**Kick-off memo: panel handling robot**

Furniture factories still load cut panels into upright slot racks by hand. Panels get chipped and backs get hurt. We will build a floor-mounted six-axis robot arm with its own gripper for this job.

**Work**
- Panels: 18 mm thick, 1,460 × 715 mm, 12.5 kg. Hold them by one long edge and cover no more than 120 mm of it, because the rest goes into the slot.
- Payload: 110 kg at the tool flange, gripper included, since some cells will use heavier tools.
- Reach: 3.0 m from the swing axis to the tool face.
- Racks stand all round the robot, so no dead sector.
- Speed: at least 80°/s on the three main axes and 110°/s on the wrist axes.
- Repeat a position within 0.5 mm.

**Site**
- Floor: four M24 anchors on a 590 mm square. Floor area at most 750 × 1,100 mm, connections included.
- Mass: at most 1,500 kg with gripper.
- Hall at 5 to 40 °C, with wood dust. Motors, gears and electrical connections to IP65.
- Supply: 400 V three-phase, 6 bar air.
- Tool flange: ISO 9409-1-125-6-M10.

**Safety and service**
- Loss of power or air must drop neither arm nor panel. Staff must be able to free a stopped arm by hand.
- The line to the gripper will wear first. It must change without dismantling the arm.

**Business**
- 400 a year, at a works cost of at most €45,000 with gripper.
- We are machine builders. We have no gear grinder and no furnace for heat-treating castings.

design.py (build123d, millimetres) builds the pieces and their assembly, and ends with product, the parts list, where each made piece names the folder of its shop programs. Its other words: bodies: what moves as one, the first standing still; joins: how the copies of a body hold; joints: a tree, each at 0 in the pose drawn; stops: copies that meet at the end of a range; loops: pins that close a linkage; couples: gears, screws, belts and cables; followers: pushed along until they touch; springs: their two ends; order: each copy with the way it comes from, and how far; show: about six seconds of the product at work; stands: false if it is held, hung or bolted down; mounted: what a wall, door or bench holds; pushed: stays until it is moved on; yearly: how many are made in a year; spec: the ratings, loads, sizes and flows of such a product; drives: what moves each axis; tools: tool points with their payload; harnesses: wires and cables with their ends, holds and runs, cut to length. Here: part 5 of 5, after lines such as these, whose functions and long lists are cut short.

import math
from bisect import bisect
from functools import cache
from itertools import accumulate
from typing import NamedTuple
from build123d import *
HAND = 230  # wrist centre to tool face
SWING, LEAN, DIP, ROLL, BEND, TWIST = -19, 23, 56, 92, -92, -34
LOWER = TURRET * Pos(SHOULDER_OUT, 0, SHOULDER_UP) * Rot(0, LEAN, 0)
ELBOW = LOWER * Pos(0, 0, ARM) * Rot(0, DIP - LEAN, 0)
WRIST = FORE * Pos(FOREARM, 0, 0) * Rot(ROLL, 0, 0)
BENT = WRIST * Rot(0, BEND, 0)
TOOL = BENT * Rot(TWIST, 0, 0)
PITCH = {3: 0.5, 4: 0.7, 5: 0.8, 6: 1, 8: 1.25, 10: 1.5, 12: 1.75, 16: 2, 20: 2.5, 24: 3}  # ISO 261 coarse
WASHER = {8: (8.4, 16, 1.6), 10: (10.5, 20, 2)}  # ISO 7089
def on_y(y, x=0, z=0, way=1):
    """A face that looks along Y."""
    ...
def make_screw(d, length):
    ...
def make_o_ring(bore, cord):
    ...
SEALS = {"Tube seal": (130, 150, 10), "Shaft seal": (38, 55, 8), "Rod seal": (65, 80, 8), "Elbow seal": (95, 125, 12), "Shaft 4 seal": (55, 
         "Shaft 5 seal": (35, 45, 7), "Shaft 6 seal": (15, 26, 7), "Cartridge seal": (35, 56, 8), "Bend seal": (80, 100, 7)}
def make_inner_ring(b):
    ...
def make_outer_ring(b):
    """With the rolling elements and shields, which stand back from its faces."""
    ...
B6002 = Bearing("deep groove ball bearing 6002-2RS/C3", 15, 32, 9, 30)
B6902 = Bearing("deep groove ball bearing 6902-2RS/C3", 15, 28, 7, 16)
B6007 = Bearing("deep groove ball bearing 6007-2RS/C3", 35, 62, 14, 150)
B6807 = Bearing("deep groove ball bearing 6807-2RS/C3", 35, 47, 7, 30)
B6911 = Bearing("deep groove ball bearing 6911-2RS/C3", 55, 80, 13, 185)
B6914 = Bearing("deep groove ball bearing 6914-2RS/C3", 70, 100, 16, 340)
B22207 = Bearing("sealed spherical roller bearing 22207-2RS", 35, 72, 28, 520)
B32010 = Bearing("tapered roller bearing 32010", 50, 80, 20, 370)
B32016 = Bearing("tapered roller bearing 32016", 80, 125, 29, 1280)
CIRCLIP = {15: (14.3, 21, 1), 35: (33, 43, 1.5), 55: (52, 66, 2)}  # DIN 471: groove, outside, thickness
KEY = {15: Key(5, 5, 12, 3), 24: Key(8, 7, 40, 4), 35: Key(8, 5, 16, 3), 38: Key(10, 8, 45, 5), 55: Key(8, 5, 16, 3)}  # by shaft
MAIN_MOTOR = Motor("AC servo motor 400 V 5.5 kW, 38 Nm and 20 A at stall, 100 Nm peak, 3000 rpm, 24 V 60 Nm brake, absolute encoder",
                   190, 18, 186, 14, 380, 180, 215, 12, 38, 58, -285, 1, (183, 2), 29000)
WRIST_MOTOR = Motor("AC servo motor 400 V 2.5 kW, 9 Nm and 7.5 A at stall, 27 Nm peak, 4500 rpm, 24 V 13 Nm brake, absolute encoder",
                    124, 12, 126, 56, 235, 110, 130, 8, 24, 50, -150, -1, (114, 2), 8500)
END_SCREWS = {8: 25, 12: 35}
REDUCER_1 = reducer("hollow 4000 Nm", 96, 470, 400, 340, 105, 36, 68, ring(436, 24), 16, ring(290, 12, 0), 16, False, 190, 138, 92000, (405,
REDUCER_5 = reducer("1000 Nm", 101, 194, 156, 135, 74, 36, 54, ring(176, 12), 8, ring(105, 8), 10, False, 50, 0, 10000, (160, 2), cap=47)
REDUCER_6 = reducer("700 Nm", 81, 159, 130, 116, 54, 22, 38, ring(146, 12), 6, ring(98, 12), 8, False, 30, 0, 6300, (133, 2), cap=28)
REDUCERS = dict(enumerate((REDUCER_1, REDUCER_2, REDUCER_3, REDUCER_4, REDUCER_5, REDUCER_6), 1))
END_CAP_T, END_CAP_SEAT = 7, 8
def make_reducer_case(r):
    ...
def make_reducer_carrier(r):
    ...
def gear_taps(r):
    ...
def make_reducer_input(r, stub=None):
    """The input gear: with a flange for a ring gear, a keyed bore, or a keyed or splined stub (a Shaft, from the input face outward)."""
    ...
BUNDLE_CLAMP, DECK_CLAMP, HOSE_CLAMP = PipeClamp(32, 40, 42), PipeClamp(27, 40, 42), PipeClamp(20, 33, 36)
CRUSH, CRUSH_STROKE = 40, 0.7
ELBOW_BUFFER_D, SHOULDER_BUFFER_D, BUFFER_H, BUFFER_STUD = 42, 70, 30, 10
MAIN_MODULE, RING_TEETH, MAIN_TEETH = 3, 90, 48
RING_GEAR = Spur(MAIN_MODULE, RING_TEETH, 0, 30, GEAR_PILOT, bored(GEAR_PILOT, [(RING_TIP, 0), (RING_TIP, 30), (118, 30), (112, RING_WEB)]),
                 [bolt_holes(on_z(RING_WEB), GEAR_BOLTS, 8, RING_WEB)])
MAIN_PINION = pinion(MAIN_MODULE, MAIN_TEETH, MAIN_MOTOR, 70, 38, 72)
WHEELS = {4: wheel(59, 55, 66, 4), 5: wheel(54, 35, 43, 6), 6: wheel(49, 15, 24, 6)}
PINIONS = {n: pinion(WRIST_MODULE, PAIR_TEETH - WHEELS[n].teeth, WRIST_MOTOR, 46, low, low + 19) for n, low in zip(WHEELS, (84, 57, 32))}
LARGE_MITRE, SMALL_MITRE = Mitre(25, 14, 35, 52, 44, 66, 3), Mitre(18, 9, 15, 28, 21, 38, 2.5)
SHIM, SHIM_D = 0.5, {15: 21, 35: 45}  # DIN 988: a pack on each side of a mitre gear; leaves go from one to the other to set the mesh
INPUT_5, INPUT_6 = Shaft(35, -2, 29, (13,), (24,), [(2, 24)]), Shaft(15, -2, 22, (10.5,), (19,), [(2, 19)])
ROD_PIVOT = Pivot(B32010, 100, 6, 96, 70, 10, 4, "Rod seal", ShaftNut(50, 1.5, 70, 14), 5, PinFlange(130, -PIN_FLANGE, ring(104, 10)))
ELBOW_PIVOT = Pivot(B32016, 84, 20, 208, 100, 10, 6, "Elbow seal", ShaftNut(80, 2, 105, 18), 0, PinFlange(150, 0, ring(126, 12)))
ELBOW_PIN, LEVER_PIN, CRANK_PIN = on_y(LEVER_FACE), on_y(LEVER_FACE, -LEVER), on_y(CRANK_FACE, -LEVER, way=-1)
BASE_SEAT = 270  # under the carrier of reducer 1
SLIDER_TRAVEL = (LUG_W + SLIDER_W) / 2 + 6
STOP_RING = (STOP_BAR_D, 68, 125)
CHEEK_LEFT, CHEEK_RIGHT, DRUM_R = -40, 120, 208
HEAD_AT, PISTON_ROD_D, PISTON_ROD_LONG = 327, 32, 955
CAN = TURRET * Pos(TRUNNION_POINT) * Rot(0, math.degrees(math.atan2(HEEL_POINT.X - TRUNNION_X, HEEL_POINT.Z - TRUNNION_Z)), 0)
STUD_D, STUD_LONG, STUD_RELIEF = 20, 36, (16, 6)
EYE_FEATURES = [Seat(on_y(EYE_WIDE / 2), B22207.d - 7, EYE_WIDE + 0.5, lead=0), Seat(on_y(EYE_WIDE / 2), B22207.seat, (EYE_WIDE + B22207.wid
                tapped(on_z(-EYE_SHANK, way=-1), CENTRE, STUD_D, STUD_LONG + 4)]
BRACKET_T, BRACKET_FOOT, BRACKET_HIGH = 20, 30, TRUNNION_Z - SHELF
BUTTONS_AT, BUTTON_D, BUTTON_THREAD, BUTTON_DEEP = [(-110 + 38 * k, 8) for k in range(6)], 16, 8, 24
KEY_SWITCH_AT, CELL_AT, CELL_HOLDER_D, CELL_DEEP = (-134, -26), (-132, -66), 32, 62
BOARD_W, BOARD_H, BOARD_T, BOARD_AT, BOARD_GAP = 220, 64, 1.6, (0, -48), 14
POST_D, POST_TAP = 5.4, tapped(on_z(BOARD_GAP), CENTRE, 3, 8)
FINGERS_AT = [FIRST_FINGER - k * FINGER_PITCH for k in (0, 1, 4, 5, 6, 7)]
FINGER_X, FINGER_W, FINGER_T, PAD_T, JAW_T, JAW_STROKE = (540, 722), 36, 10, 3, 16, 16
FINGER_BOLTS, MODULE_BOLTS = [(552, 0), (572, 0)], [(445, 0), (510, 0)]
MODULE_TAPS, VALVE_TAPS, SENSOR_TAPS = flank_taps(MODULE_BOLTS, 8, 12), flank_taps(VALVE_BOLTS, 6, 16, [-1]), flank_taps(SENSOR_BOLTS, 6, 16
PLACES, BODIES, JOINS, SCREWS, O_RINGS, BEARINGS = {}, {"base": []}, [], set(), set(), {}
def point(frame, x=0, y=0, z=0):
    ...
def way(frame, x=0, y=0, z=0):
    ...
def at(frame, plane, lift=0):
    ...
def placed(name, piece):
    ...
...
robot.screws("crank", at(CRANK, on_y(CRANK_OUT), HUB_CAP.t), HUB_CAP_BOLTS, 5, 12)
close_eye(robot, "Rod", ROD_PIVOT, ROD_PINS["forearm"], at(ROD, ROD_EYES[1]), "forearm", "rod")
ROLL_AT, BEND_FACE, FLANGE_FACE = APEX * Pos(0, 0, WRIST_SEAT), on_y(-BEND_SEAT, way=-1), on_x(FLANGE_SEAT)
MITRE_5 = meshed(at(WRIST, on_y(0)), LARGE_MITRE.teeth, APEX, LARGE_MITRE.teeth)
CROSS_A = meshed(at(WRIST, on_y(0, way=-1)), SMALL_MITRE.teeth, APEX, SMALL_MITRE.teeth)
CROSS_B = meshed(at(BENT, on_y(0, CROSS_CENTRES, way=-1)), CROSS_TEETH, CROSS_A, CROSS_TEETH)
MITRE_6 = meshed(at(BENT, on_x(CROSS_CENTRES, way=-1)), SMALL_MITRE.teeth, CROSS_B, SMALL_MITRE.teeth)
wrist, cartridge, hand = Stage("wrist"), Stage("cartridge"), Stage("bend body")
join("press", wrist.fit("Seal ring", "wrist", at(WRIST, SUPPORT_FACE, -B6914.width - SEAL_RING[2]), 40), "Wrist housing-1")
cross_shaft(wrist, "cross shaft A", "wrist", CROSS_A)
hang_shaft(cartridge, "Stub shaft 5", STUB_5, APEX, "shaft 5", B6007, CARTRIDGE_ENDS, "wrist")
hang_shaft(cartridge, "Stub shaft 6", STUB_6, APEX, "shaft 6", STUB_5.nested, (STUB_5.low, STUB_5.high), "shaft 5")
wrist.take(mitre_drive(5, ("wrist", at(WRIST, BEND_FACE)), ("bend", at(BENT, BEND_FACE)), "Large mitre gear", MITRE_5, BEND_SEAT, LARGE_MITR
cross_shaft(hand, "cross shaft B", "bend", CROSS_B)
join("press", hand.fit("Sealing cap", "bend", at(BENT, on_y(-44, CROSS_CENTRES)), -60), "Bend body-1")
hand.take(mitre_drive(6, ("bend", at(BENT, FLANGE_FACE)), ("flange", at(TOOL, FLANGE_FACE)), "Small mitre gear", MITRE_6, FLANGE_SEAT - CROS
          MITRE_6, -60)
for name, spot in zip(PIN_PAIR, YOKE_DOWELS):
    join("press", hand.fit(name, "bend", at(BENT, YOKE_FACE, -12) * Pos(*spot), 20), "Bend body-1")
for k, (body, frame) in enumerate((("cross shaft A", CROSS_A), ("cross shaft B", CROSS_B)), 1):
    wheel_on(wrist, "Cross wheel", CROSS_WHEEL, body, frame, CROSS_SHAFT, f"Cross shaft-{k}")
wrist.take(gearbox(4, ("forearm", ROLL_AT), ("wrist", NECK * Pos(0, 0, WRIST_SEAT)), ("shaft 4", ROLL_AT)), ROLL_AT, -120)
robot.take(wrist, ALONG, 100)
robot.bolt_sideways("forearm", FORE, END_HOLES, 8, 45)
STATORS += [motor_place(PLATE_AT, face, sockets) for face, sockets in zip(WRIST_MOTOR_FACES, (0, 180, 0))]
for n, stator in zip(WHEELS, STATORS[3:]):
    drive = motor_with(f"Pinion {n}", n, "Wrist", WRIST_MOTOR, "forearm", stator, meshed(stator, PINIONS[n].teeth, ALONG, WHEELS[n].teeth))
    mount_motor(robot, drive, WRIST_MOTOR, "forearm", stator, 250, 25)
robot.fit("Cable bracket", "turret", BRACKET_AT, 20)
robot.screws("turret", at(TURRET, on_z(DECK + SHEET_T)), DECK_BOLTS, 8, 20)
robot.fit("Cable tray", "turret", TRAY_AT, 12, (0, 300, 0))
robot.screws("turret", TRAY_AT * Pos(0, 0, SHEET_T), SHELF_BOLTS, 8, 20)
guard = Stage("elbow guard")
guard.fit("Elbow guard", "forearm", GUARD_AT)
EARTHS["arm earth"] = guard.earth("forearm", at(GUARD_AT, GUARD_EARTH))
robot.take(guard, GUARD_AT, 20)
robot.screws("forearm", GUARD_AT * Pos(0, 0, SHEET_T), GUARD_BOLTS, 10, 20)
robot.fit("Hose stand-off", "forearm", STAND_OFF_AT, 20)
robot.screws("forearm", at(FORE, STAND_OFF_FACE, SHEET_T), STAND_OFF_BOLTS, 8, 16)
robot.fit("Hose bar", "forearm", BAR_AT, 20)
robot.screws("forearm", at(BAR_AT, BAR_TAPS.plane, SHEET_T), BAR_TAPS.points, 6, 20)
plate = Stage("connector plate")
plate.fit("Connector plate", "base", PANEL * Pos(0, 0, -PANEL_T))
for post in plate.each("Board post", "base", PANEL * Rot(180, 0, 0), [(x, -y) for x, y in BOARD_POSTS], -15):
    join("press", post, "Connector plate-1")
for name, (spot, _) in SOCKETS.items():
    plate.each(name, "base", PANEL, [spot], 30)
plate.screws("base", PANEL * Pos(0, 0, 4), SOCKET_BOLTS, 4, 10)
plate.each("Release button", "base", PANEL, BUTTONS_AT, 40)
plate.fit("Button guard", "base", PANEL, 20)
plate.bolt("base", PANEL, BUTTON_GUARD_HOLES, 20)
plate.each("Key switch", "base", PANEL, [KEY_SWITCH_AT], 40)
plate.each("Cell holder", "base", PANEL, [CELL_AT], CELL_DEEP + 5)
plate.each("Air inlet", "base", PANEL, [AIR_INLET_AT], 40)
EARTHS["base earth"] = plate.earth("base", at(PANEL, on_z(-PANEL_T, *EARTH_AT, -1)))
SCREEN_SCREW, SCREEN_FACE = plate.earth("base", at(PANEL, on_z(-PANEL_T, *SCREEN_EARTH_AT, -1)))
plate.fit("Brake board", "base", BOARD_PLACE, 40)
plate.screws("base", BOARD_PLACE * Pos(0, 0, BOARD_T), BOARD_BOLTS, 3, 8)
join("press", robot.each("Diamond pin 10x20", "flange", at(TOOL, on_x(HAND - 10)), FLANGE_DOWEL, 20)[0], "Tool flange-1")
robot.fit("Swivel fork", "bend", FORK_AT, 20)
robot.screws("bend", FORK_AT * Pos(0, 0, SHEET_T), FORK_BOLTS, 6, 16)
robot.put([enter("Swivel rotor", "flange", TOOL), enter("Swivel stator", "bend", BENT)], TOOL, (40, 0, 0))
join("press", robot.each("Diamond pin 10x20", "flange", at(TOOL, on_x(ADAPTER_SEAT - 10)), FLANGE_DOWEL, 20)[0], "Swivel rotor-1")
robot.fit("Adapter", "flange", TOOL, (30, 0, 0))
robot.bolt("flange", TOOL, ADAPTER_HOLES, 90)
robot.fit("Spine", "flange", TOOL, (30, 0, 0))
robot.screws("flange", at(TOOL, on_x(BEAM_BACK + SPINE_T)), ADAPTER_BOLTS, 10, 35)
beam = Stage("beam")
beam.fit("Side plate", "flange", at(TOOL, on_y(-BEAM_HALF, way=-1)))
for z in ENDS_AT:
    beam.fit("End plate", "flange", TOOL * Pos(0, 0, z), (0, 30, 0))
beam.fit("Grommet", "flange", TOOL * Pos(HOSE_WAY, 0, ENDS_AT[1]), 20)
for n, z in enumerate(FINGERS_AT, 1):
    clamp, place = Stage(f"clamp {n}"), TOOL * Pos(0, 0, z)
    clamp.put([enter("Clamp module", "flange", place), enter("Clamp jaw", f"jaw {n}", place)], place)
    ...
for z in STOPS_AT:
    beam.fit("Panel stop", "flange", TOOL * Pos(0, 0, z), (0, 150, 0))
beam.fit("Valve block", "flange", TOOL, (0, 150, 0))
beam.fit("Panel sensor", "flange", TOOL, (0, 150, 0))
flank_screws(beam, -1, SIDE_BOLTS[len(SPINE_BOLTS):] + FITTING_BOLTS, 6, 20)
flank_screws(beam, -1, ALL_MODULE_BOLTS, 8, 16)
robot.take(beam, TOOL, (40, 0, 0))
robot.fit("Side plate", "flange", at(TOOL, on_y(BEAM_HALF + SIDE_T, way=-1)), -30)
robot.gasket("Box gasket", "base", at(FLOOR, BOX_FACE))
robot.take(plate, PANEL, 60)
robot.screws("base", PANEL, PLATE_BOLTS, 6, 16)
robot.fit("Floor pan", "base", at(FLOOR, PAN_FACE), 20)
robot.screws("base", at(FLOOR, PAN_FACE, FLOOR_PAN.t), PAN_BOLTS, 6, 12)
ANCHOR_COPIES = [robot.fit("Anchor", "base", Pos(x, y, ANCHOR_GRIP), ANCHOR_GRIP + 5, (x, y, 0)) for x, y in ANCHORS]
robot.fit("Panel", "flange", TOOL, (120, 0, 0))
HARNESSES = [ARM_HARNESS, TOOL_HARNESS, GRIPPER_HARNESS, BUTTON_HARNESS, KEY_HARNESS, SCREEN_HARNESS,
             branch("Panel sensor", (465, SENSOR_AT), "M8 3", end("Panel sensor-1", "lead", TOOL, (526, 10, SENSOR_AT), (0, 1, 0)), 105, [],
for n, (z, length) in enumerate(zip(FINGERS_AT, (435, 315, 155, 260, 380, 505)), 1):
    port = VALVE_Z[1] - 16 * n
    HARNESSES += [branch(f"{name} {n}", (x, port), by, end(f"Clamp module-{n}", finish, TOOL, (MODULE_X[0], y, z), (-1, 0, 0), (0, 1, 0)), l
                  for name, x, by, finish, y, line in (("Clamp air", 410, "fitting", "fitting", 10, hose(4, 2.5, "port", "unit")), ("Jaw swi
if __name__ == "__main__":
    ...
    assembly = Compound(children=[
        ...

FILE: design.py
        *placed("Reducer 5 input", make_reducer_input(REDUCER_5, INPUT_5)),  # Reducer 5 input
        *placed("Reducer 6 case", make_reducer_case(REDUCER_6)),  # Reducer 6 case
        *placed("Reducer 6 carrier", make_reducer_carrier(REDUCER_6)),  # Reducer 6 carrier
        *placed("Reducer 6 input", make_reducer_input(REDUCER_6, INPUT_6)),  # Reducer 6 input
        *placed("Bearing 22207 inner", make_inner_ring(B22207)),  # Bearing 22207 inner
        *placed("Bearing 22207 outer", make_outer_ring(B22207)),  # Bearing 22207 outer
        *placed("Bearing 32010 inner", make_inner_ring(B32010)),  # Bearing 32010 inner
        *placed("Bearing 32010 outer", make_outer_ring(B32010)),  # Bearing 32010 outer
        *placed("Bearing 32016 inner", make_inner_ring(B32016)),  # Bearing 32016 inner
        *placed("Bearing 32016 outer", make_outer_ring(B32016)),  # Bearing 32016 outer
        *placed("Bearing 6002 inner", make_inner_ring(B6002)),  # Bearing 6002 inner
        *placed("Bearing 6002 outer", make_outer_ring(B6002)),  # Bearing 6002 outer
        *placed("Bearing 6007 inner", make_inner_ring(B6007)),  # Bearing 6007 inner
        *placed("Bearing 6007 outer", make_outer_ring(B6007)),  # Bearing 6007 outer
        *placed("Bearing 6807 inner", make_inner_ring(B6807)),  # Bearing 6807 inner
        *placed("Bearing 6807 outer", make_outer_ring(B6807)),  # Bearing 6807 outer
        *placed("Bearing 6902 inner", make_inner_ring(B6902)),  # Bearing 6902 inner
        *placed("Bearing 6902 outer", make_outer_ring(B6902)),  # Bearing 6902 outer
        *placed("Bearing 6911 inner", make_inner_ring(B6911)),  # Bearing 6911 inner
        *placed("Bearing 6911 outer", make_outer_ring(B6911)),  # Bearing 6911 outer
        *placed("Bearing 6914 inner", make_inner_ring(B6914)),  # Bearing 6914 inner
        *placed("Bearing 6914 outer", make_outer_ring(B6914)),  # Bearing 6914 outer

        *placed("Screw M3x8", make_screw(3, 8)),  # Screw M3x8
        *placed("Screw M4x10", make_screw(4, 10)),  # Screw M4x10
        *placed("Screw M5x12", make_screw(5, 12)),  # Screw M5x12
        *placed("Screw M5x16", make_screw(5, 16)),  # Screw M5x16
        *placed("Screw M6x8", make_screw(6, 8)),  # Screw M6x8
        *placed("Screw M6x12", make_screw(6, 12)),  # Screw M6x12
        *placed("Screw M6x16", make_screw(6, 16)),  # Screw M6x16
        *placed("Screw M6x20", make_screw(6, 20)),  # Screw M6x20
        *placed("Screw M6x25", make_screw(6, 25)),  # Screw M6x25
        *placed("Screw M6x45", make_screw(6, 45)),  # Screw M6x45
        *placed("Screw M6x50", make_screw(6, 50)),  # Screw M6x50
        *placed("Screw M8x16", make_screw(8, 16)),  # Screw M8x16
        *placed("Screw M8x20", make_screw(8, 20)),  # Screw M8x20
        *placed("Screw M8x25", make_screw(8, 25)),  # Screw M8x25
        *placed("Screw M8x30", make_screw(8, 30)),  # Screw M8x30
        *placed("Screw M8x35", make_screw(8, 35)),  # Screw M8x35
        *placed("Screw M8x45", make_screw(8, 45)),  # Screw M8x45
        *placed("Screw M8x100", make_screw(8, 100)),  # Screw M8x100
        *placed("Screw M10x20", make_screw(10, 20)),  # Screw M10x20
        *placed("Screw M10x30", make_screw(10, 30)),  # Screw M10x30
        *placed("Screw M10x35", make_screw(10, 35)),  # Screw M10x35
        *placed("Screw M10x45", make_screw(10, 45)),  # Screw M10x45
        *placed("Screw M10x80", make_screw(10, 80)),  # Screw M10x80
        *placed("Screw M10x90", make_screw(10, 90)),  # Screw M10x90
        *placed("Screw M10x100", make_screw(10, 100)),  # Screw M10x100
        *placed("Screw M12x35", make_screw(12, 35)),  # Screw M12x35
        *placed("Screw M12x45", make_screw(12, 45)),  # Screw M12x45
        *placed("Screw M12x50", make_screw(12, 50)),  # Screw M12x50
        *placed("Screw M16x50", make_screw(16, 50)),  # Screw M16x50
        *placed("Screw M16x55", make_screw(16, 55)),  # Screw M16x55
        *placed("Screw M16x65", make_screw(16, 65)),  # Screw M16x65
        *placed("O-ring 77x2", make_o_ring(77, 2)),  # O-ring 77x2
        *placed("O-ring 91x2", make_o_ring(91, 2)),  # O-ring 91x2
        *placed("O-ring 114x2", make_o_ring(114, 2)),  # O-ring 114x2
        *placed("O-ring 122x2", make_o_ring(122, 2)),  # O-ring 122x2
        *placed("O-ring 133x2", make_o_ring(133, 2)),  # O-ring 133x2
        *placed("O-ring 160x2", make_o_ring(160, 2)),  # O-ring 160x2
        *placed("O-ring 172x2", make_o_ring(172, 2)),  # O-ring 172x2
        *placed("O-ring 183x2", make_o_ring(183, 2)),  # O-ring 183x2
        *placed("O-ring 205x3", make_o_ring(205, 3)),  # O-ring 205x3
        *placed("O-ring 260x3", make_o_ring(260, 3)),  # O-ring 260x3
        *placed("O-ring 281x2", make_o_ring(281, 2)),  # O-ring 281x2
        *placed("O-ring 345x3", make_o_ring(345, 3)),  # O-ring 345x3
        *placed("O-ring 405x3", make_o_ring(405, 3)),  # O-ring 405x3
    ])

# ---------------------------------------------------------------- product

RED, BLACK, GREY = "#d63a26 paint", "#1c1c1e paint", "#3b3b3e paint"
IRON, CAST_ALLOY, ALLOY, TEMPERED, SHAFTING, C45, MILD, TUBING = (
    "ductile iron", "aluminium A356", "aluminium 6061-T6", "alloy steel 42CrMo4", "hardened shaft steel", "steel C45", "mild steel S235", "structural steel S355")


def made(material, finish, *names, **more):
    return {name: {"folder": name.lower().replace(" ", "_").replace("-", "_"), "material": material, "finish": finish, **more} for name in names}


def bought(name, finish, grams, material="steel", taps=(), **more):
    threads = {"threads": [thread for holes in taps if holes.kind == "tap" for thread in holes.threads()]} if taps else {}
    return {"bought": name, "finish": finish, "material": material, "grams": round(grams, 1), **threads, **more}


def male(d, start, end, pitch=None):
    return [{"male": True, "d": d, "pitch": pitch or PITCH[d], "from": [0, 0, start], "to": [0, 0, end]}]


def crash_buffer(bore, d, length, fittings, grams, **more):
    force = CRUSH * math.pi * (d * d - bore * bore) / 4000
    return bought(f"aluminium honeycomb crash buffer {d}x{length}, {force:.0f} kN over {CRUSH_STROKE * length:.0f} mm, with {fittings}", BLACK, grams, "aluminium", **more)


def pin_thread(pivot):
    return male(pivot.nut.thread, pivot.nut_at - 1, pivot.top - 2, pivot.nut.pitch)


PAINTED_OVER = {(5, 16), (6, 16), (8, 45), (10, 45), (12, 50)}
CLAMP_MODULE = "pneumatic clamp cylinder module, bore 32, stroke 20, 6 bar, spring-closed 250 N, with jaw switch"
SWIVEL = "rotary feed-through for flange ISO 9409-1-125, endless, 120 rpm, one air way 10 bar and a slip ring of four ways 60 V 1 A"
PIECES = {
    **made(IRON, BLACK, "Base"),
    **made(IRON, RED, "Turret", "Lower arm", "Crank", "Parallel rod", "Wrist housing", "Bend body", "Drive arm"),
    **made(CAST_ALLOY, RED, "Elbow housing", "Forearm"),  # the foundry delivers them solution treated and aged, T6
    **made(CAST_ALLOY, BLACK, "Adapter"),
    **made(TEMPERED, "steel", "Pinion 4", "Pinion 5", "Pinion 6", "Wheel 4", "Wheel 5", "Wheel 6", "Cross wheel"),
    **made(TEMPERED, "steel", "Rod pin", "Crank pin", threads=pin_thread(ROD_PIVOT)),
    **made(TEMPERED, "steel", "Elbow pin", threads=pin_thread(ELBOW_PIVOT)),
    **made(TEMPERED, "steel", "Pin spacer", "Main pinion washer", "Wrist pinion washer", "Spline sleeve 4", "Spline sleeve 5", "Spline sleeve 6"),
    **made(TEMPERED, "blackened steel", "Heel pin", "Heel washer", "Tool flange"),
    **made(TEMPERED, "steel", "Hub shaft 4", "Hub shaft 5", "Hub shaft 6", "Stub shaft 5", "Stub shaft 6"),
    **made(SHAFTING, "steel", "Input shaft", "Cross shaft"),
    **made(SHAFTING, "chrome", "Piston rod", threads=male(STUD_D, PISTON_ROD_LONG + STUD_RELIEF[1], PISTON_ROD_LONG + STUD_LONG)),
    **made(SHAFTING, "blackened steel", "Stop bar"),
    **made(C45, "blackened steel", "Coupling", "Stop slider", "Heel spacer", "Piston", "Cartridge"),
    **made(C45, "blackened steel", "Rod eye", threads=EYE_FEATURES[-1].threads()),
    **made(TUBING, "steel", "Cable tube", "Drive tube 4", "Drive tube 5", "Drive tube 6"),
    **made(TUBING, RED, "Balancer can", "Can head", "Trunnion", "Trunnion bracket"),
    **made("spring steel", "blackened steel", "Balancer spring", "Inner spring"),
    **made(MILD, RED, "Cable bracket", "Cable tray", "Elbow guard", "Elbow cover", "Hose stand-off", "Hose bar", "Swivel fork", "Button guard"),
    **made(MILD, BLACK, "Hub cap"),
    **made(MILD, "zinc steel", "Connector plate", "Floor pan", "Finger"),
    **made(ALLOY, RED, "Rod cap", "Elbow cap", "Can lid", "Motor plate", "Wrist cover", "Conduit clamp half"),
    **made(ALLOY, BLACK, "Collar"),
    **made(ALLOY, "aluminium", "Spine", "Side plate", "End plate"),
    **made("acetal (POM)", "black plastic", "Panel stop", "Spring guide"),
    **made("rubber NBR", "black rubber", "Finger pad", "Motor plate gasket", "Cover gasket", "Box gasket"),
    **made("FR4", "green", "Brake board"),
    **{f"{size} motor{part}": bought(m.name, look, share * m.grams, taps=taps) for size, m, paint in (("Main", MAIN_MOTOR, RED), ("Wrist", WRIST_MOTOR, GREY))
       for part, look, share, taps in (("", paint, 0.8, []), (" shaft", "steel", 0.2, [m.centre_tap()]))},
    **{f"Reducer {n} {part}": bought(r.name, look, share * r.grams, taps=taps) for n, r in REDUCERS.items()
       for part, look, share, taps in (("case", RED, 0.35, [r.case_holes()]), ("carrier", "steel", 0.62, [r.carrier_holes()]),
                                       ("input", "steel", 0.03, [gear_taps(r)] * (n < 3)))},
    **{f"{name} {part}": bought(b.name, "steel", share * b.grams) for name, b in BEARINGS.items() for part, share in (("inner", 0.3), ("outer", 0.7))},
    **{name: bought(f"lip seal DIN 3760 A {bore}x{d}x{wide} FKM", "black rubber", (d * d - bore * bore) * wide / 700, "rubber FKM") for name, (bore, d, wide) in SEALS.items()},
    **{name: bought(f"{kind} of the reducer maker's input set, module {g.module}, {g.teeth} teeth, case-hardened and ground to grade 5 with tip relief", "steel", grams)
       for name, kind, g, grams in (("Ring gear", "centre gear", RING_GEAR, 6600), ("Main pinion", "motor pinion", MAIN_PINION, 4600))},
    **{f"{size} mitre gear": bought(f"mitre gear, module {g.module:g}, {g.teeth} teeth, case-hardened and ground, bore {g.bore} N6 with keyway", "steel", grams)
       for size, g, grams in (("Large", LARGE_MITRE, 400), ("Small", SMALL_MITRE, 120))},
    **{f"{name} nut": bought(f"self-locking slotted shaft nut M{nut.thread}x{nut.pitch:g}", "steel", grams, taps=[nut.tap()])
       for name, nut, grams in (("Rod", ROD_PIVOT.nut, 180), ("Elbow", ELBOW_PIVOT.nut, 480))},
    **{f"Shim {d}": bought(f"shim rings DIN 988 {d}x{out}, a pack of {SHIM:g}", "steel", (out * out - d * d) / 325) for d, out in SHIM_D.items()},
    "Sealing cap": bought("end cap seal 62x8 NBR", "black rubber", 25, "rubber NBR"),
    **{f"End cap {r.cap}": bought(f"end cap seal {r.cap}x{END_CAP_T} NBR", "black rubber", r.cap ** 2 / 150, "rubber NBR") for r in REDUCERS.values() if r.cap},
    "Seal ring": bought("inner ring for a lip seal 70x80x12, hardened and plunge ground", "steel", 110),
    "Rod bush": bought("plain bush ISO 4379 32x40x30", "bronze", 110, "bronze"),
    "Trunnion bush": bought(f"wrapped bush ISO 3547 35x39x{BRACKET_T}", "bronze", 36, "bronze"),
    "Guide band": bought("piston guide band 178x12x1.5, PTFE-bronze, split", "brown plastic", 28, "PTFE", flexible=True),
    **{name: crash_buffer(0, d, BUFFER_H, "a steel cap and an M10 stud", grams, threads=male(10, 0, -BUFFER_STUD))
       for name, d, grams in (("Buffer", ELBOW_BUFFER_D, 70), ("Shoulder buffer", SHOULDER_BUFFER_D, 160))},
    "Stop ring": crash_buffer(*STOP_RING, "steel caps and a gripping liner", 300),
    "Cable entry": bought("split EMC multi-cable entry for a 75 mm hole, expanding, IP66, with strain relief, a spring contact round each screen and a 6 mm2 earth strap",
                          "black rubber", 260, "rubber EPDM"),
    **{f"Pipe clamp {c.bore}": bought(f"cable clamp DIN 3015, bore {c.bore}", "black plastic", 1.5 * c.bore, "PP") for c in (DECK_CLAMP, BUNDLE_CLAMP)},
    "Pipe clamp 20": bought("cable clamp DIN 3015, bore 20", "aluminium", 110, "aluminium"),
    "Power socket": bought("heavy-duty modular socket, size 24B bulkhead housing, 690 V 40 A", "grey paint", 340, "aluminium"),
    "Signal socket": bought("heavy-duty socket, 42 poles, size 10B bulkhead housing, 250 V 10 A", "grey paint", 220, "aluminium"),
    "Grommet": bought("grommet for a 44 mm hole in a 12 mm wall, EPDM", "black rubber", 14, "rubber EPDM"),
    **{f"O-ring {bore}x{cord}": {"bought": f"ORING {bore}x{cord}"} for bore, cord in sorted(O_RINGS)},
    "Release button": bought("push button M16x1, momentary, 24 V 5 A, IP65", "steel", 20, threads=male(BUTTON_D, 0, -BUTTON_THREAD, 1)),
    "Key switch": bought("key switch M16x1, spring return, key free only when off, 24 V 8 A, IP65", "steel", 30, threads=male(BUTTON_D, 0, -BUTTON_THREAD, 1)),
    "Cell holder": bought("panel holder M32x1.5 with screw cap, IP67, and its primary cell ER26500, 3.6 V 8.5 Ah", "black plastic", 85, "PA6",
                          threads=male(CELL_HOLDER_D, 0, -BUTTON_THREAD, 1.5)),
    "Air inlet": bought("push-in bulkhead union M16x1 for 6 mm hose", "nickel", 35, "brass", threads=male(BUTTON_D, 0, -BUTTON_THREAD, 1)),
    "Earth lock washer": bought("serrated lock washer DIN 6798 A 6.4", "zinc steel", 0.4),
    "Board post": bought(f"blind self-clinching stand-off M3x{BOARD_GAP}", "zinc steel", 2, taps=[POST_TAP]),
    "Swivel rotor": bought(SWIVEL, BLACK, 4400, "aluminium"),
    "Swivel stator": bought(SWIVEL, BLACK, 1400, "aluminium"),
    "Clamp module": bought(CLAMP_MODULE, "aluminium", 1200, "aluminium", MODULE_TAPS),
    "Clamp jaw": bought(CLAMP_MODULE, "aluminium", 300, "aluminium"),
    "Valve block": bought("solenoid valve block 24 V 2 W with check valve and pressure switch, six outlets", "black plastic", 600, "aluminium", VALVE_TAPS),
    "Panel sensor": bought("photoelectric sensor 24 V 30 mA, PNP", "black plastic", 150, "PBT", SENSOR_TAPS),
    "Panel": bought("melamine-faced furniture panel 1460x715x18", "white paint", 12500, "chipboard", prop=True),
    **{key_name(k): bought(f"parallel key DIN 6885 A {k.w}x{k.h}x{k.length}", "steel", k.w * k.h * k.length / 140) for k in (KEY[15], KEY[35], KEY[38])},
    **{f"Circlip {d}": bought(f"circlip DIN 471 {d}x{t}", "blackened steel", d * t / 10, "spring steel", flexible=True) for d, (_, _, t) in CIRCLIP.items()},
    "Dowel 8x20": {"bought": "ISO2338 8x20"},
    **{f"Diamond pin {d}x20": bought(f"diamond locating pin {d}x20, hardened and ground, shank p6, head f7", "steel", d * d / 10) for d in (8, 10)},
    "Set screw M8x10": {"bought": "ISO4026 M8x10"},
    "Oil plug": bought("taper plug DIN 906 M12x1.5, with sealing coat", RED, 7, threads=male(12, 0, -10, 1.5)),
    "Drain plug": bought("taper plug DIN 906 M22x1.5, with sealing coat", BLACK, 25, threads=male(22, 0, -10, 1.5)),
    "Breather": bought("sintered breather plug M12x1.5", "brass", 15, "brass", threads=male(12, 0, -8, 1.5)),
    "Vent cap": bought("membrane vent M12x1.5, IP67", "black plastic", 14, "PA6", threads=male(12, 0, -10, 1.5)),
    "Anchor": bought("bonded floor anchor M24 8.8 with nut and washer", "zinc steel", 350),
    "Lock nut M8": {"bought": "ISO7040 M8"},
    **{f"Washer M{d}": {"bought": f"ISO7089 M{d}", "finish": RED} for d in WASHER},  # 300 HV
    **{f"Countersunk screw M{d}x{length}": {"bought": f"ISO10642 M{d}x{length}"} for d, length in END_SCREWS.items()},
    # screws are class 12.9; they and the set screws go in with thread locker, which is not listed among the joins
    **{f"Screw M{d}x{length}": {"bought": f"ISO4762 M{d}x{length}", "finish": RED if (d, length) in PAINTED_OVER else "blackened steel"} for d, length in sorted(SCREWS)},
}


def hinge(name, on, moves, frame, limits=None, pose=0):
    """About the frame's Z; the limits count from the axis's own zero."""
    return {"name": name, "type": "hinge", "on": on, "moves": moves, "at": point(frame), "axis": way(frame, z=1),
            **({"range": [end - pose for end in limits]} if limits else {})}


def spindle(body, on, frame):
    return hinge(body, on, body, frame)


def slide(body, on, frame, limits):
    return {**hinge(body, on, body, frame, limits), "type": "slide"}


def gears(follows, drive, ratio, *between):
    return {"follows": follows, "drive": drive, "ratio": ratio, "between": list(between)}


def reduction(n, follows, drive, sense=1):
    return {**gears(follows, drive, sense * REDUCERS[n].ratio, f"Reducer {n} input-1", f"Reducer {n} carrier-1"), "unit": True}


def servo(joint, size, k, rated, peak, speed, **more):
    return {"joint": joint, "by": [f"{size} motor-{k}", f"{size} motor shaft-{k}"], "rated": rated, "peak": peak, "speed": speed, "brake": True, **more}


JAWS = [f"jaw {n}" for n in range(1, len(FINGERS_AT) + 1)]
product = {
    "name": "Six-axis panel handling robot",
    "yearly": 400,
    "pieces": PIECES,
    "bodies": BODIES,
    "joins": JOINS,
    "joints": [
        # The controller limits the axes; axes 1 to 3 have buffers too. As on any parallelogram arm, it also couples two limits: leaning back past
        # 60 degrees, it keeps the elbow folded by 35 or more, so that rod and motors clear the turret and the balancer. Each range is given by itself
        hinge("swing", "base", "turret", Pos(0, 0, BASE_SEAT + REDUCER_1.front), (-180, 180), SWING),
        hinge("shoulder", "turret", "lower arm", at(LOWER, on_y(CHEEK_RIGHT)), (-75, 95), LEAN),
        hinge("elbow", "lower arm", "forearm", at(ELBOW, ELBOW_PIN, ELBOW_PIVOT.top / 2), (-70, 70), DIP - LEAN),
        # The hose's loop follows all of the roll and the bend, and the swivel takes the flange's turn. With the wrist folded far, the gripper and its panel
        # can meet the forearm, which the cell's program must avoid
        hinge("roll", "forearm", "wrist", ROLL_AT, (-300, 300), ROLL),
        hinge("bend", "wrist", "bend", at(WRIST, on_y(0)), (-125, 125), BEND),
        hinge("flange", "bend", "flange", at(BENT, FLANGE_FACE), (-300, 300), TWIST),
        # crank, rod, can and piston have no stops; their ranges cover what shoulder and elbow make them do
        hinge("crank", "lower arm", "crank", ELBOW_DRIVE_AT, (-70, 70), DIP - LEAN),
        hinge("rod", "crank", "rod", ROD_PINS["crank"], (-70, 70), DIP - LEAN),
        hinge("can", "turret", "can", at(CAN, on_y(0)), (-12, 32)),
        slide("piston", "can", CAN * Pos(0, 0, HEAD_AT), (-32, 290)),
        slide("slider", "base", STOP_AT, (-SLIDER_TRAVEL, SLIDER_TRAVEL)),  # the lug pushes it over the last 9 degrees of the swing
        spindle("input 1", "turret", INPUT_1_AT), spindle("rotor 1", "turret", STATORS[0]),
        spindle("input 2", "turret", INPUT_2_AT), spindle("rotor 2", "turret", STATORS[1]),
        spindle("rotor 3", "lower arm", ROTOR_3_AT),  # its motor stands on the turret, and so turns by the shoulder's angle more
        *(spindle(f"shaft {n}", "forearm", ALONG) for n in (4, 5, 6)),
        *(spindle(f"rotor {n}", "forearm", STATORS[n - 1]) for n in (4, 5, 6)),
        # cross shaft A has its bearings in the wrist housing, on the bend axis; shafts 5 and 6 have theirs in the shaft round them
        spindle("input 5", "wrist", MITRE_5), spindle("cross shaft A", "bend", CROSS_A), spindle("cross shaft B", "bend", CROSS_B), spindle("input 6", "bend", MITRE_6),
        # from the 18 mm panel; without one, a jaw closes 4 mm further
        *(slide(jaw, "flange", at(TOOL, on_y(0, MODULE_BOLTS[1][0], z)), (0, JAW_STROKE)) for jaw, z in zip(JAWS, FINGERS_AT)),
    ],
    "followers": [{"joint": "slider", "between": ["Stop slider-1", "Turret-1"], "pushed": True}],
    "stops": [{"joint": "slider", "at": side * SLIDER_TRAVEL, "between": ["Stop slider-1", copy]} for side, copy in zip((-1, 1), STOP_RINGS)],
    "loops": [{"between": ["rod", "forearm"], "at": point(ROD_PINS["forearm"]), "axis": way(ELBOW, y=1)},
              {"between": ["piston", "lower arm"], "at": point(EYE_PLACE), "axis": way(LOWER, y=1)}],
    "couples": [
        # The wrist is a differential: shaft 5 also turns with the roll, and shaft 6 with roll and bend. Each couple gives the main share
        reduction(1, "input 1", "swing"), gears("rotor 1", "input 1", -RING_TEETH / MAIN_TEETH, "Main pinion-1", "Ring gear-1"),
        reduction(2, "input 2", "shoulder"), gears("rotor 2", "input 2", -RING_TEETH / MAIN_TEETH, "Main pinion-2", "Ring gear-2"),
        reduction(3, "rotor 3", "crank"),
        reduction(4, "shaft 4", "roll"),
        reduction(5, "input 5", "bend"), gears("shaft 5", "input 5", -1, "Large mitre gear-1", "Large mitre gear-2"),
        reduction(6, "input 6", "flange", -1), gears("cross shaft B", "input 6", -1, "Small mitre gear-3", "Small mitre gear-4"),
        gears("cross shaft A", "cross shaft B", -1, "Cross wheel-1", "Cross wheel-2"), gears("shaft 6", "cross shaft A", -1, "Small mitre gear-2", "Small mitre gear-1"),
        *(gears(f"rotor {n}", f"shaft {n}", -WHEELS[n].teeth / PINIONS[n].teeth, f"Pinion {n}-1", f"Wheel {n}-1") for n in (4, 5, 6)),
    ],
    "springs": [{"copy": copy, "from": ["piston", point(PISTON_PLACE)], "to": ["can", point(CAN, z=HEAD_AT)]} for copy in SPRINGS],
    "drives": [
        # Within both the motor's torque through gearing of 82 % and the reducer's rating.
        # The shoulder needs its balancer, which leaves it 4900 Nm at most of weight and payload.
        servo("swing", "Main", 1, 4000, 10000, 100), servo("shoulder", "Main", 2, 6000, 15000, 90), servo("elbow", "Main", 3, 4900, 9200, 110, **{"with": "shoulder"}),
        servo("roll", "Wrist", 1, 1320, 3300, 130), servo("bend", "Wrist", 2, 950, 2400, 130, **{"with": "roll"}),
        servo("flange", "Wrist", 3, 690, 1700, 195, **{"with": "bend"}),  # and with the roll
        *({"joint": jaw, "by": [f"Clamp module-{n}", f"Clamp jaw-{n}"], "rated": 230, "peak": 250, "speed": 100} for n, jaw in enumerate(JAWS, 1)),
    ],
    "tools": [{"on": "Tool flange-1", "at": point(TOOL, HAND), "payload_kg": 110}],  # at the flange, and so with the 42 kg of gripper and swivel counted in
    "harnesses": HARNESSES,
    "order": robot.steps,
    "show": [
        {"move": {"shoulder": -25, "elbow": -12, "flange": 37}, "seconds": 1.2},
        {"move": {"swing": -110, "roll": -92, "bend": 73}, "seconds": 1.8},
        {"move": {"shoulder": 10, "elbow": -50}, "seconds": 1},
        {"move": {jaw: JAW_STROKE for jaw in JAWS}, "seconds": 0.3},
        {"move": {jaw: 0 for jaw in JAWS}, "seconds": 0.3},
        {"move": dict.fromkeys(("swing", "shoulder", "elbow", "roll", "bend", "flange"), 0), "seconds": 2},
    ],
    "stands": False,
    "mounted": ["Base-1", *ANCHOR_COPIES],
    # IP65 holds for the motors, the gear chambers, the wrist and the connector box; only cables lie in the hollow of the base, whose pan has no seal.
    "spec": {"grams": 1267000, "volts": 400, "ip": 65, "mates": [["Tool flange-1", "PCD 125"]]},
}
